Subject: powered exoskeleton for squat lifting

Hello,

Our warehouse staff lift heavy boxes from the floor all day, and it is the knees that give out. We want a lower-body powered exoskeleton that helps a worker rise from a squat with a load. We need ten sets a year.

The pair of legs must be rated at 980 N, or about 50 kg a leg, measured as push between hip and ankle. It must help from at least 80 degrees of knee bend up to within 10 degrees of straight. A loaded rise may take 2.5 s at most. Expect one a minute, for an hour and a half between charges. Nobody can drag a cable or a line to the wall.

Between lifts people walk. With the help switched off, each knee may resist by no more than 10 N m. If power fails or the worker hits a stop, the legs must not lock. Under full load he must take at least 2 s to sink from standing to squatting.

The wearer's thigh is 170 mm across and his lower calf 85 mm. His thighs are about 205 mm apart, centre to centre. Nothing on the leg may reach more than 420 mm below the knee joint, because of the boots, or 650 mm above it, because of the belt. Standing, the whole set must be no wider than 600 mm, for our aisles, and weigh no more than 16 kg. It is used indoors and dry.

A small metalworking shop will build it. It has no moulds or press tools, and one fitter puts each set together.

Regards

The designer's answer:

**What each knee needs**

Half of 980 N is 490 N a leg, between hip and ankle. How much torque that makes depends on how far the line of push passes behind the knee, so force and layout have to be settled together.

The first choice is the drive. A gearmotor on the knee would use its battery far better. A rise does about 2 x 490 N x 0.24 m = 240 J of work, and compressed air will cost many times that. But a deep squat asks for nearly 150 N m. From a 3 N m motor that is a reduction of 50 to 1, and in walking the leg drives it backwards. The 10 N m limit then leaves 0.2 N m of drag at the motor shaft. It would also need some way to let the wearer down without power. An air cylinder with open ports swings almost freely, and a small hole lets it down slowly. I take air and pay for it in battery.

A short cylinder close to the knee, with a lever of 60 mm, would need 147 / 0.06 = 2.5 kN, which is a bore of 83 mm at 4.5 bar. So I run one long cylinder from hip to ankle, with both pins 58 mm behind the tubes' axes, 545 mm above the knee and 341 mm below it. The lever is 76 mm at 5 degrees of bend, 94 mm at 10, 301 mm at 78 and 324 mm at 90, so the help is greatest at the bottom of the lift.

At 4.5 bar, 490 N needs a bore of 37 mm. The stock 40 gives 1257 mm² x 0.45 MPa = 565 N, and 170 N m in a squat at 78 degrees. A 32 bore would need 6.1 bar, more than the regulator gives. The pins are 880 mm apart at 5 degrees and 563 mm at 90, so a stock 320 mm stroke fits, and the piston's own bumpers stop the knee at both ends. Should a cylinder come adrift, a tooth in the hinge stops the knee at 0 degrees.

The cylinder could lie outside the tube or behind it. The frames stand 235 mm from the middle. Outside, its 50 mm caps would bring the set to 2 x (235 + 17.5 + 50) = 605 mm. Behind, the widest thing is the knee pin's end.

**The twist from the thigh**

The thigh cuff takes 170 N m / 0.2275 m = 748 N. It acts 132 mm inboard of the tube, which puts 99 N m of twist into the frame. At the cuff the thigh tube also bends with 111 N m. For 35 x 4 tube that is 41 MPa of bending and 18 MPa of shear, 52 MPa combined. At 90 degrees all this grows by up to 8%. Beside a weld 6061-T6 keeps a yield of roughly 110 MPa. The shank bends with 40 N m at its cuff, and in the squat most of the thigh's twist reaches it as sideways bending. Together they make about 105 N m, or 39 MPa in the same tube. A 2 mm wall would see 65 MPa, and 93 at 90 degrees and 6 bar.

The twist also crosses the knee. The hinge is therefore a tongue 30 mm thick in a fork 50 mm wide, with two bought PTFE-lined bushes about 20 mm apart between centres. From the twist each takes 99 / 0.020 = 4.9 kN on 12 x 12 mm, or 34 MPa, against 140 allowed. A flat on the pin's head lies against the fork's shoulder, so that the bushes wear and not the fork. The 12 mm stainless pin, drilled 6.5, takes 2.65 kN from an ear, 10.6 mm from the bush's middle: 28 N m on 151 mm³, or about 190 MPa. That is the hardest-worked piece of the hinge. Plain 303 can yield there, so it is of hardened 17-4 PH, which holds over 700 MPa but is slower to turn.

The cuffs are J-shaped, open on the inner side, and closed by ratchet straps over foam. There is no waist frame and no foot plate, so hips and boots stay free. The price is that, hoses apart, only the wearer joins the legs to the pack.

**Air on the back**

With no line to the wall, the air plant rides in a backpack. One rise from vented legs fills two cylinders of 0.39 litres to 5.5 bar absolute, 4.3 litres of free air, and the hoses bring it to about 5.3. A 140 W compressor makes 10 litres a minute, so feeding the legs directly would take 32 s a rise. A 2.4 litre tank holds the air ready. The compressor cuts in at 8 bar, and from there down to 4.5 the tank gives 2.4 x 3.5 = 8.4 litres, enough for one full rise at the worst moment.

Each leg has a fill valve and an exhaust valve on one acetal manifold. The fill valves are closed without current and the exhaust valves open. All four coils are fed through the stop button and the lower button, so either button, a blown fuse or a flat battery vents both legs whatever the computer does. A 1.8 mm orifice meters the fill. An excess-flow valve in each cylinder's hose end stays open for a step and shuts to a 1.2 mm bleed when air rushes out, which also covers a burst hose.

The battery is 21 cells, 7 in series by 3: 21 x 3.6 V x 3.3 Ah = 249 Wh. At one rise a minute the compressor averages 75 W, and coils, fan and computer add 27 W.

One hose runs to each leg, and no wires. The hoses join the manifold by quick couplers, snap into a printed bridge that holds them off the hot compressor line, and leave through the open zip. The control cable goes to a box on the right shoulder strap.

**Ten sets, one fitter**

Nothing here may need a mould. Tubes are sawn and slotted, plates laser cut, and knee pieces turned and milled. Each plate has a tab that stands in a slot in its tube, and a dowel clocks the knee piece to that slot, so these locate themselves for TIG welding. The cuff mount is clamped in place. Welding pulls the eyes out of line, so they are reamed afterwards, both in one jig. Cuffs are rolled 7075-T6 sheet. Brackets and cases in the pack are printed in ASA, and the cell holders in nylon powder. Cylinders, valves, compressor, tank, converter, computer, ratchets and the bag are bought.

The fitter welds and reams the links, presses in bushes, screws on the cuffs, pads and straps them, and joins the knees. The cylinders go on last, each with two pins and clips. The pack is built and tried on its plywood board before that is lowered into the bag. For service, clips free each cylinder and each knee pin, and a port in the bag reaches the tank's drain plug.

**Against the brief**

- Push of 980 N: met by calculation, 1131 N for the pair at 4.5 bar before seal friction. That leaves 151 N, or 13%, for the friction, which is to be measured. The regulator is to stay there, but it can be turned up to 6 bar, where a thigh tube with a 2.5 mm wall would see up to 103 MPa beside its welds. That is too near 110 to hang on a knob, so both tubes have 4 mm walls: 103 x 1937 mm³ / 2719 mm³ = 73 MPa. That answers yield only; the welds' fatigue isn't shown and must be worked out before release.
- Knee range: met, 5 to 90 degrees.
- Rise in 2.5 s: to be tested; I estimate 2 s.
- One rise a minute: the air is enough by calculation, with 32 s to refill; the compressor's heat at that duty is to be tested.
- No line to the wall: met, air and battery are on the back.
- An hour and a half a charge: to be tested. 249 Wh over 102 W, with a tenth lost in the converter, gives 2.2 hours.
- Walking drag: to be tested; I estimate 5 N m before the dampers.
- Sinking in no less than 2 s: to be tested; I estimate 2.4 s.
- No locking: met, since the legs vent without current.
- Width: met as drawn, 540 mm over the knee pins; the dampers, still to be chosen, may stand out 30 mm a side beyond them.
- Fit: met at the thighs, whose centres come 206 mm apart; the foam gives the last 10 mm of a 170 mm thigh. Met at the lower calf too: the pads leave 84 mm for its 85, and the foam gives the rest. The calves come 292 mm apart, so the wearer stands with his feet apart. Whether he can walk like that stays open until it is tried; if not, the ankle mounts must be made deeper.
- Reach on the leg: met, 371 mm below the knee and 577 above.
- Mass of 16 kg: to be weighed. My budget is 12.7 kg, and a piece-by-piece sum comes nearer 14.5. Hoses, wires and dampers come on top, and have to stay within the 1.5 kg that is left.

Some weak spots stay. If a foot slips in a supported squat, the leg is thrown forward. I estimate up to 720 degrees/s, with 29 J left to the cylinder's cushion. A damper or a charged rod end would cure it, at the cost of another unit or another hose on each leg. Each leg must get the damper, of a kind that brakes hard only above walking speed: a plain one, kept under 10 N m in walking, can't take up the 29 J. Trapped air holds a squat springily, not rigidly. On the driver board the valves, pressure switch, battery sense and fan would share one plug shape, and an exhaust valve in the fan's socket would ignore the stop. So the leads of switch, battery sense and fan are soldered into the board in place of a socket, and only the four valves have plugs. Swapped among themselves, the valves still vent both legs without current, but a leg may then fail to rise or hold, so their leads must be labelled and checked before power goes on.

A safe slip is missed as yet: the model that follows has no dampers, and that holds up its release. Their braking above walking speed and their mounts on the leg have to be worked out. Next:

1. Work out the welds' fatigue.
2. Choose the dampers and try a slip on a dummy leg.

design.py (build123d, millimetres) builds the pieces and their assembly, and ends with product, the parts list, where each made piece names the folder of its shop programs. Its other words: bodies: what moves as one, the first standing still; joins: how the copies of a body hold; joints: a tree, each at 0 in the pose drawn; stops: copies that meet at the end of a range; loops: pins that close a linkage; cables: drawn only; order: each copy with the way it comes from, and how far; show: about six seconds of the product at work; stands: false if it is held, hung or bolted down; mounted: what a wall, door or bench holds; yearly: how many are made in a year; spec: the ratings, loads, sizes and flows of such a product; drives: what moves each axis; tools: tool points with their payload. Part 1 of 4:

FILE: design.py
"""Pneumatic knee exoskeleton: two hinged leg frames, each straightened by an air cylinder, and a clear backpack with the air supply."""

import functools
import math
from bisect import bisect
from collections import namedtuple
from itertools import accumulate

from build123d import *


Bore = namedtuple("Bore", "at way d depth thread thread_depth", defaults=(None, 0))

# ---------------------------------------------------------------- pose; the wearer faces -x
SIDES = LEFT, RIGHT = (-1, 1)
LEG_Y, KNEE_Z = 235, 371.3
THIGH_LEAN, SHANK_LEAN = 8, 2
KNEE_STRAIGHT, KNEE_BENT = 5, 90  # flexion at the two ends of the stroke; the piston's bumpers stop the knee
PACK_X, PACK_Z, PACK_LEAN = 154, KNEE_Z + 616, 26

# ---------------------------------------------------------------- leg frame, measured from the knee
TUBE_D, TUBE_WALL, SHANK_WALL = 35, 4, 4  # with the regulator at 6 bar, 2.5 would bring the thigh to 103 MPa beside its welds
THIGH_FROM, THIGH_TUBE = 32, 543
SHANK_FROM, SHANK_TUBE = 30, 339
HIP_PIN, ANKLE_PIN, PIN_BEHIND = 545, 341, 58
PLATE_T = 6
HIP_PLATE_UP, HIP_PLATE_DOWN, HIP_LUG_R = 30, 7, 11.5
ANKLE_PLATE_UP, ANKLE_PLATE_DOWN, ANKLE_PLATE_BACK = 12, 30, 23
PLATE_CORNER = 1.5
HIP_TAB, ANKLE_TAB = (HIP_PLATE_UP - HIP_PLATE_DOWN) / 2, (ANKLE_PLATE_UP - ANKLE_PLATE_DOWN) / 2  # above the pin
TAB_L, SLOT, SLOT_CORNER = 16, (PLATE_T + 0.3, 18), 1.5  # a tab on each plate stands in a slot in the tube
DOWEL_D, DOWEL_L, DOWEL_AT = 4, 8, 14  # clocks tongue and fork to that slot; from the tube's end
SPIGOT_D, SHANK_SPIGOT_D = (TUBE_D - 2 * wall - 0.2 for wall in (TUBE_WALL, SHANK_WALL))
SPIGOT_L, SPIGOT_BORE, SHANK_SPIGOT_BORE = 20, 21, 21
TUBE_CAP_T, TUBE_CAP_SPIGOT, TUBE_CAP_BORE, VENT_D = 2, 5, 23, 3  # vents the tube for welding
NECK_D, NECK_TO = 25, 28
EAR_R, FORK_W = 12, 24
TONGUE_T, TONGUE_BLANK, KNEE_W, FORK_BLANK = 30, 40, 50, 56  # wide, to take the 100 N m twist of the thigh cuff
FORK_FLOOR, FORK_WAIST, FORK_BASE_W = NECK_D / 2 + 0.5, 17, 36
# Should a cylinder come adrift, a tooth on the tongue meets the end of a slot in the fork's floor as the knee comes straight
TOOTH_W, TOOTH_R, TOOTH_SPAN, TOOTH_SLOT_CORNER = 14, 16.5, 15, 3.5
BEAD_R, BEAD_RIPPLE, BEAD_PITCH, BEAD_DABS = 4.2, 0.5, 3.4, 10  # the weld on each side of a plate
PIN_D, PIN_PLAY = 12, 0.09  # the bushes close by 0.03 when they are pressed in
Bush = namedtuple("Bush", "length flange flange_d")
BUSH_D, BUSH_PRESS = 14, 0.04
PIVOT_BUSH, KNEE_BUSH = Bush(2.8, 2.7, 17), Bush(11, 1, 20)  # the knee's is an ISO 3547 flanged bush 12 x 14 x 12
EAR_GAP = PLATE_T + 2 * PIVOT_BUSH.flange + 0.6  # 12, as in an ISO 8140 rod fork for M12 x 1.25
KNEE_GAP = TONGUE_T + 2 * KNEE_BUSH.flange + 0.3
PIN_HEAD_D, PIN_HEAD_T = 15, 2.5
CLIP_GROOVE_D, CLIP_GROOVE_W, CLIP_END = 10, 1.25, 2.5  # DIN 6799 size 10
PIN_BORE, TONGUE_CORE, TONGUE_CORE_TO = 6.5, 16, 18  # drilled out to save weight
SPACER_D, SPACER_T = 19, 3
R_CLIP_WIRE, R_CLIP_HOLE = 3, 3.3
R_CLIP_AT = KNEE_W + SPACER_T + 0.2 + R_CLIP_HOLE / 2
KNEE_PIN_L = KNEE_W + 10
KNEE_PIN_BORE = Bore((0, 0, -PIN_HEAD_T), (0, 0, 1), PIN_BORE, KNEE_W - 2)
KNEE_HEAD_D, FORK_SHOULDER = 24, 10  # a flat on the pin's head lies against the fork's shoulder, so that the bushes take the wear
KNEE_HEAD_FLAT = FORK_SHOULDER - 0.3

# ---------------------------------------------------------------- cuffs and straps
Cuff = namedtuple("Cuff", "radius flat height middle sheet bolts windows screws")  # bolts: how many hold it; screws: of the outer anchor, along the flat from the tube and up from the middle
FLATS = OUTER, INNER = (-1, 1)
PAD_T, THIGH_SEAT, ANKLE_SEAT = 8, 80, 42  # radii inside the pads, for a thigh of 170 and a lower calf of 85
THIGH_SHEET, ANKLE_SHEET = 5, 4
MOUNT_W, MOUNT_T, MOUNT_GAP, MOUNT_LEG, MOUNT_BOLTS_AT = 31, 6, 0.5, 1.5, -7  # the cuff bears on the mount's rear edge, and pulls on the screws
CUFF_SPLAY, CUFF_LAP, CUFF_CORNER = 18, 14, 6
INNER_SPLAY, INNER_FLAT, INNER_TIP = 40, 26, 58  # the inner side is short and open
ANCHOR_PITCH, ANCHOR_W, ANCHOR_T, ANCHOR_SLANT = 36, 17, 3, 38
PAD_HOLE, M4_CLEAR, SPOT_FACE = 9, 4.5, 6
# Windows under the tape save weight where the cuff is bent least; they are five sheets long, so that it still rolls round
WINDOW_SHEETS, WINDOW_TIE, WINDOW_CORNER, WINDOWS_FROM = 5, 6, 4, 46  # the first begins so many degrees inwards from straight behind
THIGH_WINDOWS, ANKLE_WINDOWS = (4, 4, 18), (3, 3, 17)  # columns, rows and height
TAPE_W, TAPE_T, TAPE_LAP, TAPE_ARC = 48, 0.3, 6, (-62, 50)  # upright strips of cloth tape


def upright_screws(along):
    return [(along, ANCHOR_PITCH / 2), (along, -ANCHOR_PITCH / 2)]


def slanted_screws(along):
    return [(along, ANCHOR_PITCH * math.sin(math.radians(ANCHOR_SLANT))), (along + ANCHOR_PITCH * math.cos(math.radians(ANCHOR_SLANT)), 0)]


THIGH_CUFF = Cuff(THIGH_SEAT + PAD_T + THIGH_SHEET, 68, 125, 227.5, THIGH_SHEET, 5, THIGH_WINDOWS, slanted_screws(36))
ANKLE_CUFF = Cuff(ANKLE_SEAT + PAD_T + ANKLE_SHEET, 50, 80, -296, ANKLE_SHEET, 3, ANKLE_WINDOWS, upright_screws(40))
INNER_SCREWS = upright_screws(12)  # from the tip
WEB_W, WEB_T = 25, 1.5  # the turns and folds of each strap are drawn as one solid
RATCHET_L, SPOOL_R, RATCHET_PIN_R = 62, 6, 3
THIGH_RATCHET = (-122, 152, 180, 48)  # spool: behind the tube, inboard, height; heading
ANKLE_RATCHET = (-92, 54, -314, 72)
LOOSE_END, LOOSE_HEADING = [(0, 0, 0), (16, 50, 50), (80, 160, 0)], 250  # of the thigh strap: out from the spool, and up
WRAPS = [(-106, -18, 3.2), (-128, 32, 1.8), (-146, -34, 3.4), (-166, -12, 6), (-188, -30, 2), (-203, 28, 3.6), (-226, 16, 5)]  # height, slant, thickness of the turns
SLACK_TURN, SLACK_LOOP = WRAPS[3], (-28, -4, 7.5)  # one turn stands off the tube in a loop: behind, inboard, radius

# ---------------------------------------------------------------- stock air cylinder, 40 x 320; depths from the upper pin
Thread = namedtuple("Thread", "d pitch drill")
M3, M4, M5 = Thread(3, 0.5, 2.5), Thread(4, 0.7, 3.3), Thread(5, 0.8, 4.2)
M12_FINE = Thread(12, 1.25, 10.8)
PANEL_12, PANEL_16 = Thread(12, 1, 11), Thread(16, 1, 15)
G14, G18 = Thread(13.157, 1.337, 11.8), Thread(9.728, 0.907, 8.8)  # ISO 228 pipe threads

BORE, STROKE, BARREL_D = 40, 320, 45
CAP_W, CAP_L, CAP_CORNER = 50, 30, 3
CAP_SPIGOT_L, CUSHION_BORE, CUSHION_FLOOR = 7, 21, -21
PORT_Z = -14
NOSE_D, NOSE_L = 32, 15
PILOT_D, PILOT_L = 24, 2  # centres the clevis
TIE_PITCH, TIE_HOLE, TIE_SHANK, TIE_THREAD, TIE_GRIP = 37, 5.5, 4.5, 14, 7.5
SLEEVE_D, SLEEVE_L, SLEEVE_SLOT = 9, 17, 1.5
SLEEVE_SEAT = CAP_L - SLEEVE_L - 0.5
PISTON_D, PISTON_L, SPEAR_D, SPEAR_L, ROD_STUB = 39.9, 32, 20, 19, 24
ROD_D, ROD_PLAY, ROD_L, ROD_THREAD = 16, 0.08, 380, 28
ROD_FLATS, ROD_FLATS_FROM, ROD_FLATS_L = 14, 3, 10
CLEVIS_L, CLEVIS_BASE, CLEVIS_W, CLEVIS_ROUND, M5_CLEAR = 21, 8.5, 36, 8, 5.5
ROD_FORK_L, ROD_FORK_SLOT, ROD_FORK_NECK_D, ROD_FORK_NECK_L = 63, 32, 21, 23
JAM_NUT_T = 6
BARREL_L = STROKE + PISTON_L + 2 * CAP_SPIGOT_L
REAR_FACE = CLEVIS_L + CAP_L
FRONT_FACE = REAR_FACE + BARREL_L
TIE_L = BARREL_L + 2 * (SLEEVE_SEAT + TIE_GRIP)
ROD_SHOULDER = ROD_FORK_L + JAM_NUT_T + 2  # above the lower pin
PISTON_AT = ROD_SHOULDER + ROD_L + SPEAR_L + PISTON_L / 2
PINS_OUT = FRONT_FACE - CAP_SPIGOT_L - PISTON_L / 2 + PISTON_AT
TIES = [(i * TIE_PITCH / 2, j * TIE_PITCH / 2) for i in (-1, 1) for j in (-1, 1)]
CAP_BORES = [
    Bore((CAP_W / 2, 0, PORT_Z), (-1, 0, 0), G14.drill, 17, G14, 11),
    Bore((-CAP_W / 2, 0, PORT_Z), (1, 0, 0), M5.drill, 11.5, M5, 7.5),  # cushion needle
]
# Air is metered into the cap end, and the rated load rises in about 2 s. Each port has an excess-flow valve, which stands open for a step (5 N m at the knee)
# and shuts to a bleed when air rushes out. At the cap end it lets the rated load down in 2.4 s, when the leg is vented or its hose bursts.
# At the rod end it brakes a leg that runs away unloaded; a foot that slips under full pressure still reaches 720 degrees/s, and 29 J are left to the cushion.
FILL_ORIFICE, FILL_PORT, EXHAUST_PORT = 1.8, 3, 4
OPEN_BORE, HOSE_BLEED, BREATHER_BLEED, BREATHER_L = 5, 1.2, 1.4, 10
HOSE_D, HOSE_END_L, COUPLER_L, HOSE_PLUG_L = 16, 40, 30, 26

# ---------------------------------------------------------------- backpack: depth behind the board, across, and up the board
BAG_FILM, BAG_TRIM = 1, 1.6
BAG_ROWS = [  # up, half width, depth at the back and at the front
    (40, 116, -38, 30), (58, 141, -88, 44), (88, 152, -115, 51), (124, 155, -123, 53), (165, 155, -123, 54), (225, 155, -123, 57), (280, 155, -124, 61),
    (350, 153, -132, 64), (410, 146, -156, 64), (462, 130, -165, 57), (506, 104, -150, 49), (542, 70, -132, 40), (564, 38, -116, 30)]
POCKET_ROWS = [(92, 104, 10, 78), (125, 112, 10, 86), (240, 114, 10, 90), (360, 112, 10, 88), (425, 96, 10, 74)]
BAG_MOUTH = [(-64, 420), (-86, 466), (-112, 545), (-112, 600), (-34, 600), (-30, 520), (-42, 458)]  # the zip stands open for the hoses
BAG_SEAMS = [  # width, and the line seen from the side
    (9, [(-25, 38), (-52, 61), (-77, 92), (-88, 134), (-80, 205), (-82, 275), (-112, 355), (-140, 430), (-165, 490)]),
    (24, [(-64, 262), (-63, 340), (-72, 420), (-95, 470), (-124, 560)]),
    (12, [(-60, 410), (-38, 458), (-25, 520), (-28, 590)]),
    (9, [(66, 72), (32, 82), (20, 124), (25, 250), (22, 360), (10, 466), (-8, 590)]),
    (12, [(-84, 250), (-30, 264), (26, 280)]),
    (7, [(-82, 214), (-30, 229), (26, 246)]),
    (20, [(22, 440), (40, 468), (66, 480)]),
]
POCKET_SEAMS = [(7, [(66, 80), (74, 130), (78, 240), (76, 360), (60, 440)]), (16, [(56, 270), (60, 350), (52, 440)])]
SHOULDER_W, SHOULDER_T, SHOULDER_Y, SHOULDER_SPLAY = 52, 8, 84, 9
SHOULDER_TOP = 465  # above the pack's origin
SHOULDER_LINE = [(66, -30, 0), (-78, -74, 76), (-88, -215, 114), (-186, -345, 0)]
HANDLE_LINE, HANDLE_AT, HANDLE_W = [(-44, 455, 0), (0, 492, -30), (44, 455, 0)], 58, 20  # seen from behind; its distance behind the pack's origin
ZIP_PULL_AT, ZIP_PULL = (90, 0, 256), (5, 9, 56)
SLIDER_AT, SLIDER_LEAN, SLIDER, SLIDER_TAB = (-65, 147, 408), 11, (12, 15, 4), (9, 26, 1.5)  # one at each end of the open zip
BOARD_W, BOARD_FROM, BOARD_TO, BOARD_T, BOARD_CORNER = 262, BAG_ROWS[0][0] + BAG_FILM, 428, 12, 40  # it stands on the bag's floor

# ---------------------------------------------------------------- on the board, towards the wearer: across, up
TANK_AT, TANK_D, TANK_L, TANK_H = (75, 68), 104, 343, 45  # it lies in a window of the board
TANK_WALL, TANK_KNUCKLE, TANK_NECK = 1.5, 38, 8
CLAMP_UPS, CLAMP_W, CLAMP_WALL, CLAMP_FOOT, CLAMP_SCREWS = (135, 345), 14, 3.5, 98, 84
CLAMP_LUG, CLAMP_LUG_T, CLAMP_SLIT, CLAMP_CROWN = 61, 8, 3, 15
COMPRESSOR_AT, COMPRESSOR_H, COMPRESSOR_L = (-10, 96), 34, 134
COMPRESSOR_FOOT, COMPRESSOR_SCREWS = (-21, 21, -22, 108), [(i * 14, j) for i in (-1, 1) for j in (-10, 96)]
BUFFER_D, BUFFER_H, LEADER_D, LEADER_END_L, CHECK_VALVE_L = 15, 10, 8, 22, 24
FAN_AT, FAN, FAN_SCREWS = (-65, 90), (60, 15), [(i * 25, j * 25) for i in (-1, 1) for j in (-1, 1)]
GUARD, GUARD_WALL, GUARD_BEVEL = (-26, 34, -34, 36, 69), 1.6, 16  # about the fan: from and to across, from and to up, height
GUARD_SCREWS = [(GUARD[1] + 6, 22), (0, GUARD[2] - 6)]
MANIFOLD_AT, MANIFOLD = (-66, 310), (120, 44, 25)
VALVE_X, VALVE_PORT, VALVE_SCREWS, VALVE_FLANGE = (-42, -14, 14, 42), 10, [(8, -17.5), (-8, 17.5)], 8  # exhaust, fill, fill, exhaust
OUTLET_X, FEET_X, LEG_GALLERY_Z, SUPPLY_Z, EXHAUST_Z = (-24, 32), 28, 12.5, 8, 18
RAIL_W, RAIL_T, RAIL_FROM, RAIL_TO, RAIL_PORTS = 25, 20, -12, 88, (0, 33, 64)
RAIL_UP, RAIL_SCREWS, POST_W, POST_WEB = TANK_AT[1] + TANK_L + RAIL_W / 2, [(16.5, -8), (48.5, -8)], 12, 3
REGULATOR_L, ELBOW_OUT, ELBOW_LEG, PUSH_IN_L, DUMP_VALVE_L = 46, 13, 18, 18, 30
# A padded plate stands between the air plant and the wearer, on the tank's clamps, a post and the hose bridge
BACK_H, BACK_T, BACK_W, BACK_PAD_W, BACK_TOP, BACK_CORNER = TANK_H + TANK_D / 2 + CLAMP_WALL, 4, 224, 192, 362, 25
SKIRT_FROM, SKIRT_R, SKIRT_ANGLE, SKIRT_FLAT, SKIRT_CORNER = 114, 40, 45, 12, 10  # its lower edge curls round the tank's end
BACK_HOLE_D, BACK_HOLES = 31, [(y, up) for y in (-78, -38, 38, 78) for up in (168, 208, 276, 316)]  # save weight, away from compressor and leader
SPINE_SLOT, SPINE_UP = (24, 200), 238  # in the pad
STRUT_W, BRIDGE_UP, BRIDGE_LEGS, BEAM_H = 10, 242, (-122, -68), (64, 74)
BACK_SCREW_Y, TAPPING_CLEAR, TAPPING_PILOT = 104, 4, 2.8
POST_AT = (-BACK_SCREW_Y, CLAMP_UPS[0])
STRUT_FEET = [*[(y, BRIDGE_UP) for y in BRIDGE_LEGS], POST_AT]
BACK_SCREWS = [(BRIDGE_LEGS[1], BRIDGE_UP), POST_AT, *[(BACK_SCREW_Y, up) for up in CLAMP_UPS]]
# The hot leader climbs beside the tank in a sleeve; the bridge holds it and both hoses apart. Across, and above the board
HOSE_SEATS, HOSE_SEAT_WALL, HOSE_SEAT_MOUTH, HOSE_BEND = {LEFT: (-138, 56), RIGHT: (-38, 89)}, 3, 13, 48
LEADER_Y, LEADER_BEND, LEADER_ELBOW_OUT, LEADER_ELBOW_LEG, SLEEVE_OUTSIDE = 4, 26, 23, 22, 11
P_CLIP_T, P_CLIP_REACH = 0.5, 13

_L, _W, _H = MANIFOLD[0] / 2, MANIFOLD[1] / 2, MANIFOLD[2]
MANIFOLD_OUTLETS = [Bore((x, -_W, LEG_GALLERY_Z), (0, 1, 0), G14.drill, 13, G14, 10.5) for x in OUTLET_X]
MANIFOLD_INLET = Bore((0, _W, SUPPLY_Z), (0, -1, 0), G18.drill, 13, G18, 8.5)
MANIFOLD_EXHAUSTS = [Bore((x, _W, EXHAUST_Z), (0, -1, 0), G18.drill, 14, G18, 8.5) for x in VALVE_X[::3]]
MANIFOLD_PLUGS = [Bore((i * _L, -VALVE_PORT, LEG_GALLERY_Z), (-i, 0, 0), G18.drill, 10, G18, 8.5) for i in (-1, 1)]
MANIFOLD_PLUGS += [Bore((_L, VALVE_PORT, SUPPLY_Z), (-1, 0, 0), G18.drill, 10, G18, 8.5)]
MANIFOLD_FEET = [Bore((i * FEET_X, 0, 0), (0, 0, 1), M4.drill, 12, M4, 9.5) for i in (-1, 1)]
MANIFOLD_BORES = [
    *MANIFOLD_OUTLETS, MANIFOLD_INLET, *MANIFOLD_EXHAUSTS, *MANIFOLD_PLUGS, *MANIFOLD_FEET,
    *[Bore(b.at, b.way, 6.5, _L - VALVE_X[2] + 2) for b in MANIFOLD_PLUGS[:2]],  # one gallery to each leg
    Bore(MANIFOLD_PLUGS[2].at, (-1, 0, 0), 7, _L + VALVE_X[2] + 2),  # supply gallery
    *[Bore((x, -VALVE_PORT, _H), (0, 0, -1), EXHAUST_PORT if x in VALVE_X[::3] else FILL_ORIFICE, _H - LEG_GALLERY_Z) for x in VALVE_X],
    *[Bore((x, VALVE_PORT, _H), (0, 0, -1), FILL_PORT, _H - SUPPLY_Z) for x in VALVE_X[1:3]],
    *[Bore((x, VALVE_PORT, _H), (0, 0, -1), EXHAUST_PORT, _H - EXHAUST_Z) for x in VALVE_X[::3]],
    *[Bore((x + a, b, _H), (0, 0, -1), M3.drill, 9, M3, 7) for x in VALVE_X for a, b in VALVE_SCREWS],
]
RAIL_TOPS = [Bore((x, RAIL_W / 2, 0), (0, -1, 0), G14.drill, RAIL_W if x in RAIL_PORTS[::2] else 14, G14, 10) for x in RAIL_PORTS]
RAIL_UNDERS = [Bore((x, -RAIL_W / 2, 0), (0, 1, 0), G14.drill, 14, G14, 10) for x in RAIL_PORTS[::2]]
RAIL_END = Bore((RAIL_TO, 0, 0), (-1, 0, 0), G14.drill, 13, G14, 10.5)
RAIL_FEET = [Bore((x, y, -RAIL_T / 2), (0, 0, 1), M4.drill, 12, M4, 9.5) for x, y in RAIL_SCREWS]
RAIL_BORES = [*RAIL_TOPS, *RAIL_UNDERS, *RAIL_FEET, RAIL_END, Bore(RAIL_END.at, RAIL_END.way, 7.5, RAIL_TO - 4)]

# ---------------------------------------------------------------- on the board, facing out
BATTERY_AT = (0, 275)
CELL_D, CELL_L, CELL_PITCH, CELL_LOW = 18.4, 65, 20, 11.5  # 18650, 7 in series by 3 in parallel
CELLS = [((i - 10) * CELL_PITCH / 2, CELL_LOW + i % 2 * CELL_PITCH * math.sin(math.radians(60))) for i in range(21)]
CELL_BUTTON = (6.6, 1.2)  # of the positive end
HOLDER, HOLDER_HOLE, WIRE_WAY = (223, 43, 6), 18.6, (5, 7)
HOLDER_LIP, BUTTON_HOLE = 2, 8.5  # the cells stand on the lip; a floor round each button keeps the link off the can
LINK_T, LINK_R, LINK_PLAY = 0.3, 6, 0.4
SERIES_LINKS, END_LINKS = range(0, 16, 3), (0, 18)  # the first cell of each
END_SHEET, CELL_PAD_T, CELL_PAD_ROOM = (222, 37, 0.5), 5, 3.5  # barrier and foam over the links at each end
TAPS_X, TAP_SLIT = (-60, -20, 20, 80, 100), (4, 7)  # wires leave the lower links here, and the upper ones opposite; slit: width, and height of its end
END_ROOM = HOLDER_LIP + END_SHEET[2] + CELL_PAD_ROOM
PARTITION_Y, PARTITION_H = CELL_L + END_ROOM, 31
CASE_WALL, CASE_FROM, CASE_TO, CASE_FLANGE, CASE_FLANGE_T = 1.6, -END_ROOM, 110, 11, 4
CASE_SCREWS = [(x, y) for x in (-90, 20) for y in (CASE_FROM - CASE_WALL - 5.5, CASE_TO + CASE_WALL + 5.5)]
LID_SCREWS, LID_BOSS_D = [(x, y) for x in (-65, 65) for y in (CASE_FROM - 3.5, CASE_TO + 3.5)], 7
PANEL_Z, SWITCH_X, FUSE_X, JACK_X, POWER_X, POWER_PLUG_L = 30, 42, 80, -30, 101, 30
ROCKER_HOLE, PANEL_PLAY = (19.4, 13.1), 0.5  # printed holes come out small
BMS, BMS_Y = (176, 24, 7), 86
WIRE_Z = 40
CONVERTER_AT, CONVERTER, CONVERTER_SCREWS = (75, 198), (74, 74, 24), [(-44, 0), (44, 0)]
DRIVER_AT, DRIVER, DRIVER_SCREWS = (-53, 195), (140, 80, 1.6), [(-13, 35), (23, -35), *[(i * 65, j * 35) for i in (-1, 1) for j in (-1, 1)]]
DRIVER_HOLE, DRIVER_CORNER, BOARD_SPACER = 3.2, 3, 6
VALVE_ACROSS = [MANIFOLD_AT[0] - x for x in VALVE_X]
DRIVER_PLUGS = {
    "J1": (58, -14), "J2": (56, 20), "J7": (41, 30), "J8": (39, -32), "J9": (24, 4), "J10": (-54, -26), "A1": (-12, -32),
    **{f"J{3 + k}": (y - DRIVER_AT[0], 30) for k, y in enumerate(VALVE_ACROSS)}}
COMPUTER_AT = (-55, 120)
COMPUTER_SCREWS = [(-39 + i * 58, j * 24.5) for i in (0, 1) for j in (-1, 1)]  # Raspberry Pi pattern, 58 x 49
LEADS_UP, LEAD_HOLE = 250, 10
FAN_LEAD_HOLE = (-113, 146)
FOOT_SLOT, CABLE_TIE, CABLE_TIES_AT = (-20, 54, 96, 74, 8), (4.8, 1.3), (-6, 82)  # two ties hold the board's foot to the bag's floor
BOARD_WINDOWS = [  # corners and corner radius: for the tank, for the fan, and to save weight
    (TANK_AT[0] - 34, 86, TANK_AT[0] + 34, 392, 8), (FAN_AT[0] - 22, FAN_AT[1] - 28, FAN_AT[0] + 22, FAN_AT[1] + 28, 21),
    (-110, 169, -36, 221, 8), (-26, 98, 20, 150, 8), FOOT_SLOT, (-82, 274, -50, 328, 8), (-26, 274, 22, 328, 8), (-116, 336, 18, 382, 8), (-78, 394, 8, 416, 8),
    (-26, 204, 18, 222, 8), (-120, 66, -100, 100, 8)]
BOARD_LEAD_HOLES = [*[(y, LEADS_UP) for y in VALVE_ACROSS[1:]], FAN_LEAD_HOLE]
BOARD_LEAD_SLOT = (VALVE_ACROSS[0], DRIVER_AT[0] + DRIVER_PLUGS["J2"][0])
BOARD_BOLTS = [  # M4 countersunk, from the outer face
    *[(TANK_AT[0] + i * CLAMP_SCREWS / 2, up) for up in CLAMP_UPS for i in (-1, 1)],
    *[(MANIFOLD_AT[0] - b.at[0], MANIFOLD_AT[1]) for b in MANIFOLD_FEET]]
BUFFER_BOLTS = [(COMPRESSOR_AT[0] - x, COMPRESSOR_AT[1] + y) for x, y in COMPRESSOR_SCREWS]
RAIL_BOLTS = [(TANK_AT[0] - x, RAIL_UP + y) for x, y in RAIL_SCREWS]
M4_SINK = 9
CONTROL_CABLE_D, CONTROL_CABLE_Y, CLIP_AT = 5, 128, (120, 248)  # a clip takes a pull off the hand control's plug


def shifted(at, spots):
    return [(at[0] + x, at[1] + y) for x, y in spots]


OUTER_SCREWS = shifted(BATTERY_AT, CASE_SCREWS) + shifted(CONVERTER_AT, CONVERTER_SCREWS) + [CLIP_AT]
INNER_BOARD_SCREWS = shifted(FAN_AT, [(-x, y) for x, y in GUARD_SCREWS])
BOARD_PILOTS = {  # diameter: places
    TAPPING_CLEAR: STRUT_FEET,
    2.5: OUTER_SCREWS + INNER_BOARD_SCREWS,
    2.1: shifted(DRIVER_AT, DRIVER_SCREWS) + shifted(FAN_AT, FAN_SCREWS),
    1.6: shifted(COMPUTER_AT, COMPUTER_SCREWS)}

# ---------------------------------------------------------------- hand control on the right shoulder strap
CONTROL, CONTROL_WALL, CONTROL_LID_T, CONTROL_CLAMP_T = (72, 96, 36), 2, 2, 3
CONTROL_SCREWS = [(i * 31, j * 43) for i in (-1, 1) for j in (-1, 1)]
STOP_AT, BUTTONS_AT, MODE_AT, GLAND_Z = (0, -24), [(-20, 14), (20, 14)], (0, 14), 12
STRAP_SQUEEZE, CLAMP_WINDOW = 2, (46, 70)


# ================================================================ helpers
def half_section(points):
    """A face through (radius, z) points, to revolve about z."""
    return Face(Wire.make_polygon([(r, 0, z) for r, z in points]))


def aim(at, way, across=None):
    """A place whose z points along way."""
    return Location(Plane(origin=at, z_dir=way, x_dir=across))


def mouth(bore, across=None):
    """The place of a fitting that is screwed into this bore."""
    return aim(bore.at, -Vector(bore.way), across)


def drilled(bore):
    """What a drill, and the tap after it, take out."""
    r, rim = bore.d / 2, (bore.thread.d if bore.thread else bore.d) / 2
    steps = [(rim, bore.thread_depth), (r, bore.thread_depth)] if bore.thread else []
    outline = [(0, 0), (rim, 0), *steps, (r, bore.depth), (0, bore.depth + r / math.tan(math.radians(59)))]
    return Solid.revolve(half_section(outline), 360, Axis.Z).moved(aim(bore.at, bore.way))


def run_over(rolls, aside=0.0):
    """Straights and arcs of a band led over rolls (x, y, radius); a positive radius turns left. The first and last are its ends."""
    rolls = [(Vector(x, y), r - aside) for x, y, r in rolls]
    heads = [math.atan2((b - a).Y, (b - a).X) - math.asin((q - p) / (b - a).length) for (a, p), (b, q) in zip(rolls, rolls[1:])]

    def on(k, head):
        return rolls[k][0] - Vector(-math.sin(head), math.cos(head)) * rolls[k][1]

    edges = []
    for k, head in enumerate(heads):
        if k:
            way = math.copysign(1, rolls[k][1])
            turn = way * (way * (head - heads[k - 1]) % math.tau)
            edges.append(Edge.make_three_point_arc(on(k, heads[k - 1]), on(k, heads[k - 1] + turn / 2), on(k, head)))
        edges.append(Edge.make_line(on(k, head), on(k + 1, head)))
    return edges


def band(rolls, thickness):
    """The section of that band."""
    left, right = run_over(rolls, thickness / 2), run_over(rolls, -thickness / 2)
    return Face(Wire([*left, Edge.make_line(left[-1] @ 1, right[-1] @ 1), *right[::-1], Edge.make_line(right[0] @ 0, left[0] @ 0)]))


def across_y(points, reach=400):
    """An outline (x, z) seen from the side, drawn right through."""
    return Solid.extrude(Face(Wire.make_polygon([(x, -reach, z) for x, z in points])), (0, 2 * reach, 0))


def strip(line, width=WEB_W):
    """Room for webbing that follows a line (x, z) seen from the side."""
    return across_y([(x, z + width / 2) for x, z in line] + [(x, z - width / 2) for x, z in line[::-1]])


def pillow_section(x, half, z0, z1, n):
    """A rounded outline square to x; n is 2 for an ellipse and 6 for nearly a rectangle."""
    edges = []
    for high in ((z1 - z0) / 2, (z0 - z1) / 2):
        turns = [k * math.pi / 400 for k in range(401)]
        rise = [abs(math.sin(t)) ** (2 / n) if 0 < k < 400 else 0 for k, t in enumerate(turns)]
        fine = [Vector(x, half * math.copysign(abs(math.cos(t)) ** (2 / n), math.cos(t)), (z0 + z1) / 2 + high * r) for t, r in zip(turns, rise)]
        run = [0, *accumulate((b - a).length for a, b in zip(fine, fine[1:]))]
        spots = [(bisect(run, s := run[-1] * k / 12) - 1, s) for k in range(1, 12)]
        points = [fine[0], *(fine[i] + (fine[i + 1] - fine[i]) * ((s - run[i]) / (run[i + 1] - run[i])) for i, s in spots), fine[-1]]
        ways = [Vector(0, 0, way * high).normalized() * (run[-1] / 12) for way in (1, -1)]
        edges.append(Edge.make_spline(points, ways, parameters=list(range(13)), scale=False))
    return Wire(edges)


@functools.cache
def pillow(rows, inset=0.0, n=4.6):
    """A soft body lofted up z through rows (up, half width, back, front); inset shrinks it all round."""
    sections = []
    for k, (up, half, back, front) in enumerate(rows):
        low, high = rows[max(k - 1, 0)], rows[min(k + 1, len(rows) - 1)]
        give = [inset * math.hypot(1, (high[i] - low[i]) / (high[0] - low[0])) for i in (1, 2, 3)]
        up += inset * ((k == 0) - (k == len(rows) - 1))
        sections.append(Plane(origin=(0, 0, 0), x_dir=(0, 0, 1), z_dir=(1, 0, 0)) * pillow_section(up, half - give[0], back + give[1], front - give[2], n))
    return Solid.make_loft(sections)


def seam(width, line):
    """A strip of that width along a smooth line (x, z), drawn right through the bag."""
    middle = Edge.make_spline([Vector(x, -400, z) for x, z in line])
    sides = [[middle @ (k / 16) + (middle % (k / 16)).cross(Vector(0, way * width / 2, 0)) for k in range(17)] for way in (1, -1)]
    rim = [Edge.make_spline(sides[0]), Edge.make_line(sides[0][-1], sides[1][-1]), Edge.make_spline(sides[1][::-1]), Edge.make_line(sides[1][0], sides[0][0])]
    return Solid.extrude(Face(Wire(rim)), (0, 800, 0))


UP = (Align.CENTER, Align.CENTER, Align.MIN)
DOWN = (Align.CENTER, Align.CENTER, Align.MAX)


# ================================================================ leg frame
THIGH_MARKS = DOWEL_AT, HIP_PIN + HIP_TAB - THIGH_FROM  # heights of dowel and slot on the tube
SHANK_MARKS = SHANK_TUBE - DOWEL_AT, SHANK_TUBE + SHANK_FROM - ANKLE_PIN + ANKLE_TAB


def behind(height):
    """On the tube's rear side, looking out."""
    return Plane(origin=(TUBE_D / 2, 0, height), x_dir=(0, 1, 0), z_dir=(1, 0, 0))


def make_tube(length, wall, dowel, slot):
    with BuildPart() as tube:
        with BuildSketch():
            Circle(TUBE_D / 2)
            Circle(TUBE_D / 2 - wall, mode=Mode.SUBTRACT)
        extrude(amount=length)
        with BuildSketch(behind(slot)):
            RectangleRounded(*SLOT, SLOT_CORNER)
        extrude(amount=2 * wall, both=True, mode=Mode.SUBTRACT)
        with Locations(behind(dowel)):
            Hole(DOWEL_D / 2, 2 * wall)
    return tube.part


def make_thigh_tube():
    return make_tube(THIGH_TUBE, TUBE_WALL, *THIGH_MARKS)


def make_shank_tube():
    return make_tube(SHANK_TUBE, SHANK_WALL, *SHANK_MARKS)


def make_end_cap(spigot_d):
    r, s, bore = TUBE_D / 2, spigot_d / 2, TUBE_CAP_BORE / 2
    with BuildPart() as cap:
        revolve(half_section([(0, TUBE_CAP_T), (r - 1, TUBE_CAP_T), (r, TUBE_CAP_T - 1), (r, 0), (s, 0), (s, 1 - TUBE_CAP_SPIGOT), (s - 1, -TUBE_CAP_SPIGOT),
                              (bore, -TUBE_CAP_SPIGOT), (bore, 0), (0, 0)]), Axis.Z)
        Hole(VENT_D / 2)
    return cap.part


def make_tube_cap():
    return make_end_cap(SPIGOT_D)


def make_shank_cap():
    return make_end_cap(SHANK_SPIGOT_D)


PLATE_FRONT = TUBE_D / 2 - PIN_BEHIND


def make_hip_plate():
    """About the upper pin; its front edge is welded to the thigh tube."""
    lug_from = -math.sqrt(HIP_LUG_R**2 - HIP_PLATE_DOWN**2)
    with BuildPart() as plate:
        with BuildSketch() as outline:
            with BuildLine():
                Polyline((lug_from, -HIP_PLATE_DOWN), (PLATE_FRONT, -HIP_PLATE_DOWN), (PLATE_FRONT, HIP_PLATE_UP), (HIP_LUG_R, HIP_PLATE_UP), (HIP_LUG_R, 0))
                ThreePointArc((HIP_LUG_R, 0), (0, -HIP_LUG_R), (lug_from, -HIP_PLATE_DOWN))
            make_face()
            fillet(outline.vertices().group_by(Axis.Y)[-1].sort_by(Axis.X)[-1], PLATE_CORNER)
            fillet(outline.vertices().group_by(Axis.Y)[0].sort_by(Axis.X)[-1], 4)
            with Locations((PLATE_FRONT, HIP_TAB)):
                Rectangle(2 * TUBE_WALL, TAB_L)
        extrude(amount=PLATE_T / 2, both=True)
        Hole(BUSH_D / 2)
    return plate.part


def make_ankle_plate():
    """About the lower pin; its front edge is welded to the shank tube."""
    with BuildPart() as plate:
        with BuildSketch() as outline:
            with Locations((PLATE_FRONT, -ANKLE_PLATE_DOWN)):
                Rectangle(ANKLE_PLATE_BACK - PLATE_FRONT, ANKLE_PLATE_UP + ANKLE_PLATE_DOWN, align=Align.MIN)
            fillet(outline.vertices().group_by(Axis.X)[-1], PLATE_CORNER)
            with Locations((PLATE_FRONT, ANKLE_TAB)):
                Rectangle(2 * TUBE_WALL, TAB_L)
        extrude(amount=PLATE_T / 2, both=True)
        Hole(BUSH_D / 2)
    return plate.part


def make_weld_bead():
    """The rippled fillet between a plate's side, y = 0, and the tube, which lies towards -x."""
    half = BEAD_DABS * BEAD_PITCH / 2
    ripples = [(r, k * BEAD_PITCH + rise - half) for k in range(BEAD_DABS) for r, rise in ((BEAD_R - BEAD_RIPPLE, 0), (BEAD_R, 1))]
    with BuildPart() as bead:
        revolve(half_section([(0, -half), *ripples, (BEAD_R - 2 * BEAD_RIPPLE, half), (0, half)]), Axis.Z, 180)
        with Locations((-TUBE_D / 2, -PLATE_T / 2)):
            Cylinder(TUBE_D / 2, 4 * half, mode=Mode.SUBTRACT)
    return bead.part


TONGUE_SECTION = [(TONGUE_BLANK / 2, -TOOTH_R - 1), (TONGUE_BLANK / 2, NECK_TO - 9), (TUBE_D / 2, NECK_TO - 3), (TUBE_D / 2, THIGH_FROM), (SPIGOT_D / 2, THIGH_FROM),
                  (SPIGOT_D / 2, THIGH_FROM + SPIGOT_L - 1), (SPIGOT_D / 2 - 1, THIGH_FROM + SPIGOT_L)]
FORK_SECTION = [(FORK_BLANK / 2, EAR_R), (FORK_BLANK / 2, -FORK_WAIST - 1), (TUBE_D / 2, 3 - SHANK_FROM), (TUBE_D / 2, -SHANK_FROM), (SHANK_SPIGOT_D / 2, -SHANK_FROM),
                (SHANK_SPIGOT_D / 2, 1 - SHANK_FROM - SPIGOT_L), (SHANK_SPIGOT_D / 2 - 1, -SHANK_FROM - SPIGOT_L)]
TONGUE_BORES = [Bore((0, 0, THIGH_FROM + SPIGOT_L), (0, 0, -1), d, THIGH_FROM + SPIGOT_L - to) for d, to in ((SPIGOT_BORE, THIGH_FROM), (TONGUE_CORE, TONGUE_CORE_TO))]
FORK_BORE = Bore((0, 0, -SHANK_FROM - SPIGOT_L), (0, 0, 1), SHANK_SPIGOT_BORE, SPIGOT_L + 2)
TONGUE_DOWEL, FORK_DOWEL = THIGH_FROM + DOWEL_AT, -SHANK_FROM - DOWEL_AT
TOOTH_RAMP = TOOTH_SPAN + math.degrees(math.acos(NECK_D / 2 / TOOTH_R))
TOOTH = [Vector(0, -r).rotate(Axis.Z, -angle) for r, angle in ((TOOTH_R, 0), (TOOTH_R, TOOTH_SPAN), (NECK_D / 2, TOOTH_RAMP))]  # from its face forwards
TOOTH_SLOT_W = TOOTH_W + 2 * TOOTH_SLOT_CORNER


def make_knee_tongue():
    """Its end is round about the pin, so that no gap opens and shuts at the front of the knee."""
    with BuildPart() as tongue:
        with BuildSketch(Plane.XZ):
            Circle(NECK_D / 2)
            Rectangle(NECK_D, NECK_TO, align=(Align.CENTER, Align.MIN))
            Circle(BUSH_D / 2, mode=Mode.SUBTRACT)
        extrude(amount=TONGUE_T / 2, both=True)
        with BuildSketch(Plane.XZ):
            Polygon(*TOOTH[::-1], (0, -BUSH_D / 2 - 3), align=None)
        extrude(amount=TOOTH_W / 2, both=True)
        with Locations((0, 0, NECK_TO)):
            Cylinder(TONGUE_BLANK / 2, THIGH_FROM + SPIGOT_L - NECK_TO, align=UP)
        revolve(half_section([(0, -TOOTH_R - 1), *TONGUE_SECTION, (0, THIGH_FROM + SPIGOT_L)]), Axis.Z, mode=Mode.INTERSECT)
        for bore in TONGUE_BORES:
            add(drilled(bore), mode=Mode.SUBTRACT)
        with Locations(behind(TONGUE_DOWEL)):
            Hole(DOWEL_D / 2, TUBE_D / 2)
    return tongue.part


def make_knee_fork():
    with BuildPart() as fork:
        with BuildSketch(Plane.XZ):
            Circle(EAR_R)
            Rectangle(2 * EAR_R, FORK_WAIST, align=(Align.CENTER, Align.MAX))
            with Locations((0, -FORK_WAIST)):
                Rectangle(FORK_BASE_W, SHANK_FROM + SPIGOT_L - FORK_WAIST, align=(Align.CENTER, Align.MAX))
            Circle(PIN_D / 2, mode=Mode.SUBTRACT)
        extrude(amount=FORK_BLANK, both=True)
        revolve(half_section([(0, EAR_R), *FORK_SECTION, (0, -SHANK_FROM - SPIGOT_L)]), Axis.Z, mode=Mode.INTERSECT)
        with Locations((0, 0, -FORK_FLOOR)):
            Box(FORK_BLANK, KNEE_GAP, FORK_BLANK, align=UP, mode=Mode.SUBTRACT)
        with Locations(*[(0, s * (KNEE_W / 2 + 5), -FORK_SHOULDER) for s in SIDES]):
            Box(FORK_BLANK, 10, FORK_BLANK, align=UP, mode=Mode.SUBTRACT)
        with BuildSketch(Plane.XY.offset(-FORK_WAIST)):
            RectangleRounded(FORK_BLANK, TOOTH_SLOT_W, TOOTH_SLOT_CORNER, align=(Align.MAX, Align.CENTER))
        extrude(amount=FORK_WAIST - FORK_FLOOR, mode=Mode.SUBTRACT)
        add(drilled(FORK_BORE), mode=Mode.SUBTRACT)
        with Locations(behind(FORK_DOWEL)):
            Hole(DOWEL_D / 2, TUBE_D / 2)
    return fork.part


def make_dowel():
    with BuildPart() as dowel:
        Cylinder(DOWEL_D / 2, DOWEL_L, align=UP)
        chamfer(dowel.edges().filter_by(GeomType.CIRCLE), 0.4)
    return dowel.part


def make_bush(size):
    """Flanged; two are pressed into each eye, one from each side, and the fork keeps them in."""
    r, f, bore = (BUSH_D + BUSH_PRESS) / 2, size.flange_d / 2, PIN_D / 2
    with BuildPart() as bush:
        revolve(half_section([(bore + 0.3, size.flange), (f, size.flange), (f, 0), (r, 0), (r, 0.5 - size.length), (r - 0.3, -size.length), (bore, -size.length), (bore, size.flange - 0.3)]), Axis.Z)
    return bush.part


def make_pivot_bush():
    return make_bush(PIVOT_BUSH)


def make_knee_bush():
    return make_bush(KNEE_BUSH)


def pin_section(length, head_d=PIN_HEAD_D):
    r, head = (PIN_D - PIN_PLAY) / 2, head_d / 2
    return [(r - 0.8, length), (r, length - 0.8), (r, 0), (head, 0), (head, 0.5 - PIN_HEAD_T), (head - 0.5, -PIN_HEAD_T)]


def make_knee_pin():
    with BuildPart() as pin:
        revolve(half_section([(0, KNEE_PIN_L), *pin_section(KNEE_PIN_L, KNEE_HEAD_D), (0, -PIN_HEAD_T)]), Axis.Z)
        with Locations((0, -KNEE_HEAD_FLAT - 5, 0)):
            Box(KNEE_HEAD_D, 10, PIN_HEAD_T, align=DOWN, mode=Mode.SUBTRACT)
        with Locations(Plane.XZ.shift_origin((0, 0, R_CLIP_AT))):
            Hole(R_CLIP_HOLE / 2)
        add(drilled(KNEE_PIN_BORE), mode=Mode.SUBTRACT)
    return pin.part


def clip_pin_length(grip):
    return grip + 0.2 + CLIP_GROOVE_W + CLIP_END


def make_clip_pin(grip):
    length = clip_pin_length(grip)
    with BuildPart() as pin:
        revolve(half_section([(0, length), *pin_section(length), (0, -PIN_HEAD_T)]), Axis.Z)
        with BuildSketch(Plane.XY.offset(length - CLIP_END)):
            Circle(PIN_D)
            Circle(CLIP_GROOVE_D / 2, mode=Mode.SUBTRACT)
        extrude(amount=-CLIP_GROOVE_W, mode=Mode.SUBTRACT)
        add(drilled(Bore((0, 0, length), (0, 0, -1), PIN_BORE, length - PIN_HEAD_T)), mode=Mode.SUBTRACT)
    return pin.part


def make_upper_pin():
    return make_clip_pin(CLEVIS_W)


def make_lower_pin():
    return make_clip_pin(FORK_W)


def make_ring(outside, inside, length):
    with BuildPart() as ring:
        Cylinder(outside / 2, length, align=UP)
        Hole(inside / 2)
    return ring.part


def make_knee_spacer():
    return make_ring(SPACER_D, PIN_D + 0.2, SPACER_T)

def make_r_clip():
    """Its straight leg lies in the pin's cross hole; the waved leg springs round the pin."""
    hug = (PIN_D + R_CLIP_WIRE) / 2 - 0.2
    path = Wire(run_over([(0, -58, 0), (-4.5, 13, 4.5), (-11.5, 6.5, -3), (0, 0, hug), (-7.5, -13, -3.5), (-5.5, -27, 3.5), (-7.5, -40, -3.5), (-11, -54, 0)]))
    with BuildPart() as clip:
        with BuildSketch(Plane(origin=path @ 0, z_dir=path % 0)):
            Circle(R_CLIP_WIRE / 2)
        sweep(path=path)
    return clip.part


# ================================================================ cuffs and straps
VEE_APEX = MOUNT_T - TUBE_D / 2 * (math.sqrt(2) - 1)  # of the right-angled seat that touches the tube, above the cuff
MOUNT_WEB, MOUNT_H = MOUNT_T - MOUNT_GAP, VEE_APEX + MOUNT_W / 2 - MOUNT_LEG


def cuff_flat(cuff, which):
    """The outer face of a flat, in the cuff's own frame; x runs backwards, from the tube or from the inner tip."""
    splay, length = (math.radians(CUFF_SPLAY), cuff.flat) if which == OUTER else (math.radians(INNER_SPLAY), INNER_FLAT)
    back, out = Vector(math.cos(splay), -which * math.sin(splay)), Vector(math.sin(splay), which * math.cos(splay))
    return Plane(origin=out * cuff.radius - back * length, x_dir=back, z_dir=out)


def on_flat(cuff, which, along, up, out=0.0):
    face = cuff_flat(cuff, which)
    return Plane(origin=face.origin + face.x_dir * along + face.z_dir * out + Vector(0, 0, up), x_dir=face.x_dir, z_dir=face.z_dir)


def cuff_centre(cuff):
    """Behind and inboard of the tube that carries it."""
    return -on_flat(cuff, OUTER, 0, 0, MOUNT_T + TUBE_D / 2).origin


def mount_bolts(cuff):
    return [(MOUNT_BOLTS_AT, cuff.height * ((k + 0.5) / cuff.bolts - 0.5)) for k in range(cuff.bolts)]


def mount_bores(cuff):
    return [Bore((along, up, MOUNT_WEB), (0, 0, -1), M4.drill, MOUNT_WEB, M4, MOUNT_WEB) for along, up in mount_bolts(cuff)]


def anchor_screws(cuff, which, side=LEFT):
    return [(along, -side * up) for along, up in (cuff.screws if which == OUTER else INNER_SCREWS)]


def anchor_holes(cuff):
    """The cuff is turned over for the right leg, and has the holes for both."""
    return sorted({(which, *screw) for which in FLATS for side in SIDES for screw in anchor_screws(cuff, which, side)})


def anchor_bores(cuff):
    spots = [on_flat(cuff, *hole) for hole in anchor_holes(cuff)]
    return [Bore(tuple(spot.origin), tuple(-spot.z_dir), M4.drill, cuff.sheet, M4, cuff.sheet) for spot in spots]


def make_mount(cuff):
    """A saddle that is welded along both flanks of the tube; the cuff lies on z = 0."""
    floor, mouth_w = MOUNT_WEB - VEE_APEX, MOUNT_W / 2 - MOUNT_LEG
    with BuildPart() as mount:
        Box(MOUNT_W, cuff.height, MOUNT_H, align=UP)
        with BuildSketch(Plane.XZ):
            Polygon((-floor, MOUNT_WEB), (floor, MOUNT_WEB), (mouth_w, MOUNT_H), (-mouth_w, MOUNT_H), align=None)
        extrude(amount=cuff.height, both=True, mode=Mode.SUBTRACT)
        with Locations(*[(along, up, MOUNT_H) for along, up in mount_bolts(cuff)]):
            CounterBoreHole(M4.d / 2, SPOT_FACE / 2, MOUNT_H - MOUNT_WEB)
    return mount.part


def make_thigh_mount():
    return make_mount(THIGH_CUFF)


def make_ankle_mount():
    return make_mount(ANKLE_CUFF)


def make_shell(cuff, under, thickness, bolt_hole, anchor_hole):
    """A rolled J with a flat at each end, lying this far under the cuff's outer face."""
    middle, half = -under - thickness / 2, cuff.height / 2
    start, tip = on_flat(cuff, OUTER, -CUFF_LAP, 0, middle), on_flat(cuff, INNER, 0, 0, middle)
    with BuildPart() as shell:
        extrude(band([(start.origin.X, start.origin.Y, 0), (0, 0, cuff.radius + middle), (tip.origin.X, tip.origin.Y, 0)], thickness), half, both=True)
        with BuildSketch(tip):
            for way in (1, -1):
                Polygon(*[(0, way * INNER_TIP / 2), (INNER_FLAT, way * half), (0, way * half)][::way], align=None)
        extrude(amount=thickness, both=True, mode=Mode.SUBTRACT)
        corners = [e for e in shell.edges().filter_by(GeomType.LINE) if abs(e.length - thickness) < 0.01 and any(abs(end.to_local_coords(e.center()).X) < 0.01 for end in (start, tip))]
        fillet(corners, CUFF_CORNER)
        with Locations(*[on_flat(cuff, OUTER, *bolt) for bolt in mount_bolts(cuff)]):
            Hole(bolt_hole / 2, under + thickness + 1)
        with Locations(*[on_flat(cuff, *hole) for hole in anchor_holes(cuff)]):
            Hole(anchor_hole / 2, under + thickness + 1)
    return shell.part


def cuff_arc(cuff, length):
    """The angle that this length of the flat takes, once it is rolled."""
    return math.degrees(length / (cuff.radius - cuff.sheet / 2))


def cuff_windows(cuff):
    """The angle and height of each one's middle."""
    long, (columns, rows, _) = WINDOW_SHEETS * cuff.sheet, cuff.windows
    return [(WINDOWS_FROM - cuff_arc(cuff, long / 2 + i * (long + WINDOW_TIE)), cuff.height * ((j + 0.5) / rows - 0.5)) for i in range(columns) for j in range(rows)]


def upright_at(angle):
    """Through the cuff's axis; x runs outwards and y up."""
    return Plane.XZ.rotated((0, 0, angle))


def make_cuff(cuff):
    arc = cuff_arc(cuff, WINDOW_SHEETS * cuff.sheet)
    with BuildPart(mode=Mode.PRIVATE) as window:
        with BuildSketch(upright_at(-arc / 2)):
            with Locations((cuff.radius - cuff.sheet / 2, 0)):
                Rectangle(2 * cuff.sheet, cuff.windows[2])
        revolve(axis=Axis.Z, revolution_arc=arc)
        fillet(window.edges().filter_by(GeomType.LINE).filter_by(Plane.XY), WINDOW_CORNER)
    with BuildPart() as shell:
        add(make_shell(cuff, 0, cuff.sheet, M4_CLEAR, M4.d))
        with Locations(*[Rot(0, 0, angle) * Pos(0, 0, up) for angle, up in cuff_windows(cuff)]):
            add(window.part, mode=Mode.SUBTRACT)
    return shell.part


def make_thigh_cuff():
    return make_cuff(THIGH_CUFF)


def make_ankle_cuff():
    return make_cuff(ANKLE_CUFF)


def make_tape(cuff):
    """On the back of the cuff; each strip laps the one before."""
    (start, end), pitch, lap = TAPE_ARC, math.degrees((TAPE_W - TAPE_LAP) / cuff.radius), math.degrees(TAPE_LAP / cuff.radius)
    laps = [(start + k * pitch, lap, 2) for k in range(1, math.ceil((end - start - lap) / pitch))]
    with BuildPart() as tape:
        for angle, arc, layers in [(start, end - start, 1), *laps]:
            with BuildSketch(upright_at(angle)):
                with Locations((cuff.radius, 0)):
                    Rectangle(layers * TAPE_T, cuff.height, align=(Align.MIN, Align.CENTER))
            revolve(axis=Axis.Z, revolution_arc=arc)
    return tape.part


def make_thigh_pad():
    return make_shell(THIGH_CUFF, THIGH_SHEET, PAD_T, PAD_HOLE, PAD_HOLE)


def make_ankle_pad():
    return make_shell(ANKLE_CUFF, ANKLE_SHEET, PAD_T, PAD_HOLE, PAD_HOLE)


def make_strap_anchor():
    with BuildPart() as anchor:
        with BuildSketch():
            SlotCenterToCenter(ANCHOR_PITCH, ANCHOR_W)
            with GridLocations(ANCHOR_PITCH, 1, 2, 1):
                Circle(M4_CLEAR / 2, mode=Mode.SUBTRACT)
        extrude(amount=ANCHOR_T)
    return anchor.part


def cuff_place(cuff, side):
    """In the frame of its link."""
    return Pos(cuff_centre(cuff).X, -side * cuff_centre(cuff).Y, cuff.middle) * Rot(90 + 90 * side, 0, 0)


def anchor_place(cuff, which, out, side=LEFT):
    """In the cuff's own frame, midway between two screws."""
    first, second = (on_flat(cuff, which, *screw, out) for screw in anchor_screws(cuff, which, side))
    return Plane(origin=(first.origin + second.origin) / 2, x_dir=second.origin - first.origin, z_dir=first.z_dir)


def ratchet_place(ratchet, side=LEFT):
    x, inboard, z, heading = ratchet
    return Pos(x, -side * inboard, z) * Rot(0, 0, -side * heading) * Rot(90 + 90 * side, 0, 0)


def flat_roll(cuff, which, along, out, radius):
    spot = cuff_centre(cuff) + on_flat(cuff, which, along, 0, out).origin
    return spot.X, spot.Y, radius


def make_webbing(cuff, which, runs, eye, eye_r):
    """Webbing of the left leg, in its link's frame: one end folded under an anchor, runs (rolls, side line), and a turn round a pin of the ratchet."""
    end = Plane(cuff_place(cuff, LEFT) * anchor_place(cuff, which, 0).location)
    with BuildPart() as webbing:
        for rolls, line in runs:
            add(Solid.extrude(band(rolls, WEB_T).moved(Pos(0, 0, -600)), (0, 0, 1200)) & strip(line))
        with BuildSketch(end):
            SlotCenterToCenter(ANCHOR_PITCH, ANCHOR_W + 3)
        extrude(amount=WEB_T)
        with Locations(end), GridLocations(ANCHOR_PITCH, 1, 2, 1):
            Cylinder(M4_CLEAR / 2, 3 * WEB_T, mode=Mode.SUBTRACT)
        with Locations(eye):
            Cylinder(eye_r + 1.5 * WEB_T, WEB_W + 1)
            Cylinder(eye_r, WEB_W + 3, mode=Mode.SUBTRACT)
    return webbing.part


def over_tube(cuff):
    under_anchor = sum(along for along, _ in cuff.screws) / 2
    return [flat_roll(cuff, OUTER, under_anchor, WEB_T / 2, 0), flat_roll(cuff, OUTER, 26, WEB_T / 2 + 3, 3), (0, 0, -(TUBE_D + WEB_T) / 2)]


def make_thigh_strap():
    """Its spare length comes off the spool and stands up in front of the thigh."""
    x, inboard, z, _ = THIGH_RATCHET
    rolls = [*over_tube(THIGH_CUFF), (-68, 100, -66), (x, inboard, SPOOL_R + WEB_T * 0.6)]
    off_spool = Pos(x, inboard, z) * Rot(0, 0, LOOSE_HEADING) * Pos(0, -SPOOL_R - WEB_T * 0.8, 0) * Rot(90, 0, 0)
    with BuildPart() as strap:
        add(make_webbing(THIGH_CUFF, OUTER, [(rolls, [(60, THIGH_CUFF.middle + 10), (-114, z), (-150, z)])], (x, inboard, z), SPOOL_R))
        extrude(band(LOOSE_END, WEB_W).moved(off_spool), WEB_T / 2, both=True)
    return strap.part


def slanted(height, slant):
    """The line of a turn across the tube, seen from the side."""
    return [(x, height + x * math.tan(math.radians(slant))) for x in (-40, 40)]


def make_ankle_strap():
    """Its spare length comes back from the ratchet and is wound round the shank tube."""
    x, inboard, z, _ = ANKLE_RATCHET
    spool, tube, wound = (x, inboard, SPOOL_R + WEB_T * 0.6), over_tube(ANKLE_CUFF), TUBE_D / 2 + 2.2
    runs = [([*tube, (-52, 36, -30), spool], [(60, ANKLE_CUFF.middle + 20), (-76, z), (-120, z)]),
            ([*tube, (0.9 - wound, 2, 0)], [(60, -290), (18, -313), (-20, -341)]),
            ([(6, -wound, 0), (0, 0, -wound), (-60, 34, -27), (x, inboard, -SPOOL_R - WEB_T * 0.7)], [(10, -220), (-82, z), (-120, z)]),
            ([(0, -wound - 2, 0), (*SLACK_LOOP[:2], -SLACK_LOOP[2]), (-4, wound + 1, 0)], slanted(*SLACK_TURN[:2]))]
    with BuildPart() as strap:
        add(make_webbing(ANKLE_CUFF, OUTER, runs, (x, inboard, z), SPOOL_R))
        for height, slant, thickness in WRAPS:
            add(Solid.make_cylinder(TUBE_D / 2 + thickness, 120, Plane.XY.offset(height - 60)) & strip(slanted(height, slant), WEB_W + 2))
        Cylinder(TUBE_D / 2, -ANKLE_CUFF.middle - ANKLE_CUFF.height / 2, align=DOWN, mode=Mode.SUBTRACT)
    return strap.part


def make_ratchet_tail(cuff, ratchet):
    """The short end, from the ratchet's pin to the inner flat."""
    pin = (ratchet_place(ratchet) * Pos(RATCHET_L, 0, 0)).position
    rolls = [(pin.X, pin.Y, RATCHET_PIN_R + WEB_T * 0.6), flat_roll(cuff, INNER, -2, -2, -2 - WEB_T / 2), flat_roll(cuff, INNER, INNER_SCREWS[0][0], WEB_T / 2, 0)]
    return make_webbing(cuff, INNER, [(rolls, [(100, cuff.middle), (20, cuff.middle), (pin.X + 14, pin.Z), (-140, pin.Z)])], pin, RATCHET_PIN_R)


def make_mirrored(piece):
    with BuildPart() as other:
        add(mirror(piece, Plane.XZ, mode=Mode.PRIVATE))
    return other.part


def make_ratchet():
    """Shut, about its spool; x runs to the fixed pin and y away from the leg."""
    with BuildPart() as ratchet:
        Cylinder(SPOOL_R, 43)
        with Locations((RATCHET_L, 0)):
            Cylinder(RATCHET_PIN_R, 37)
        for s in SIDES:
            with BuildSketch(Plane.XY.offset(s * 15)):
                Circle(11)
                Polygon((0, -11), (RATCHET_L - 8, -11), (RATCHET_L + 7, -5), (RATCHET_L + 7, 5), (RATCHET_L - 4, 7), (0, 9), align=None)
            extrude(amount=s * 1.5)
            with BuildSketch(Plane.XY.offset(s * 16.5)):
                Polygon(*[Vector(r, 0).rotate(Axis.Z, k * 30 + lead) for k in range(12) for r, lead in ((10, 0), (13, 26))], align=None)
            extrude(amount=s * 2)
            with BuildSketch(Plane.XY.offset(s * 18.5)):
                Circle(9)
                Polygon((0, -5), (30, 4), (RATCHET_L + 4, 10), (RATCHET_L + 4, 19), (22, 17), (0, 8), align=None)
            extrude(amount=s * 1.5)
        with Locations((32, -10.2), (30, 16)):
            Box(24, 1.5, 31)
        with Locations((30, 16), (RATCHET_L - 2, 16)):
            Box(11, 4, 38)
    return ratchet.part


# ================================================================ cylinder, a bought unit
def make_barrel():
    return make_ring(BARREL_D, BORE, BARREL_L)


def make_cap():
    """What both caps share: the barrel bears on z = 0."""
    with BuildPart() as cap:
        with BuildSketch():
            RectangleRounded(CAP_W, CAP_W, CAP_CORNER)
        extrude(amount=-CAP_L)
        Cylinder(BORE / 2, CAP_SPIGOT_L, align=UP)
        with Locations((0, 0, CAP_SPIGOT_L)):
            Hole(CUSHION_BORE / 2, CAP_SPIGOT_L - CUSHION_FLOOR)
        with Locations(*[aim((x, y, -CAP_L), (0, 0, -1)) for x, y in TIES]):
            CounterBoreHole(TIE_HOLE / 2, (SLEEVE_D + 0.3) / 2, CAP_L - SLEEVE_SEAT)
        for bore in CAP_BORES:
            add(drilled(bore), mode=Mode.SUBTRACT)
    return cap.part


def make_rear_cap():
    with BuildPart() as cap:
        add(make_cap())
        with Locations((0, 0, -CAP_L)):
            Cylinder(PILOT_D / 2, PILOT_L + 0.5, align=UP, mode=Mode.SUBTRACT)
    return cap.part


def make_front_cap():
    end, r = -CAP_L - NOSE_L, NOSE_D / 2
    with BuildPart() as cap:
        add(make_cap())
        revolve(half_section([(0, -CAP_L), (r, -CAP_L), (r, end + 1), (r - 1, end), (0, end)]), Axis.Z)
        Hole((ROD_D + ROD_PLAY) / 2)
    return cap.part
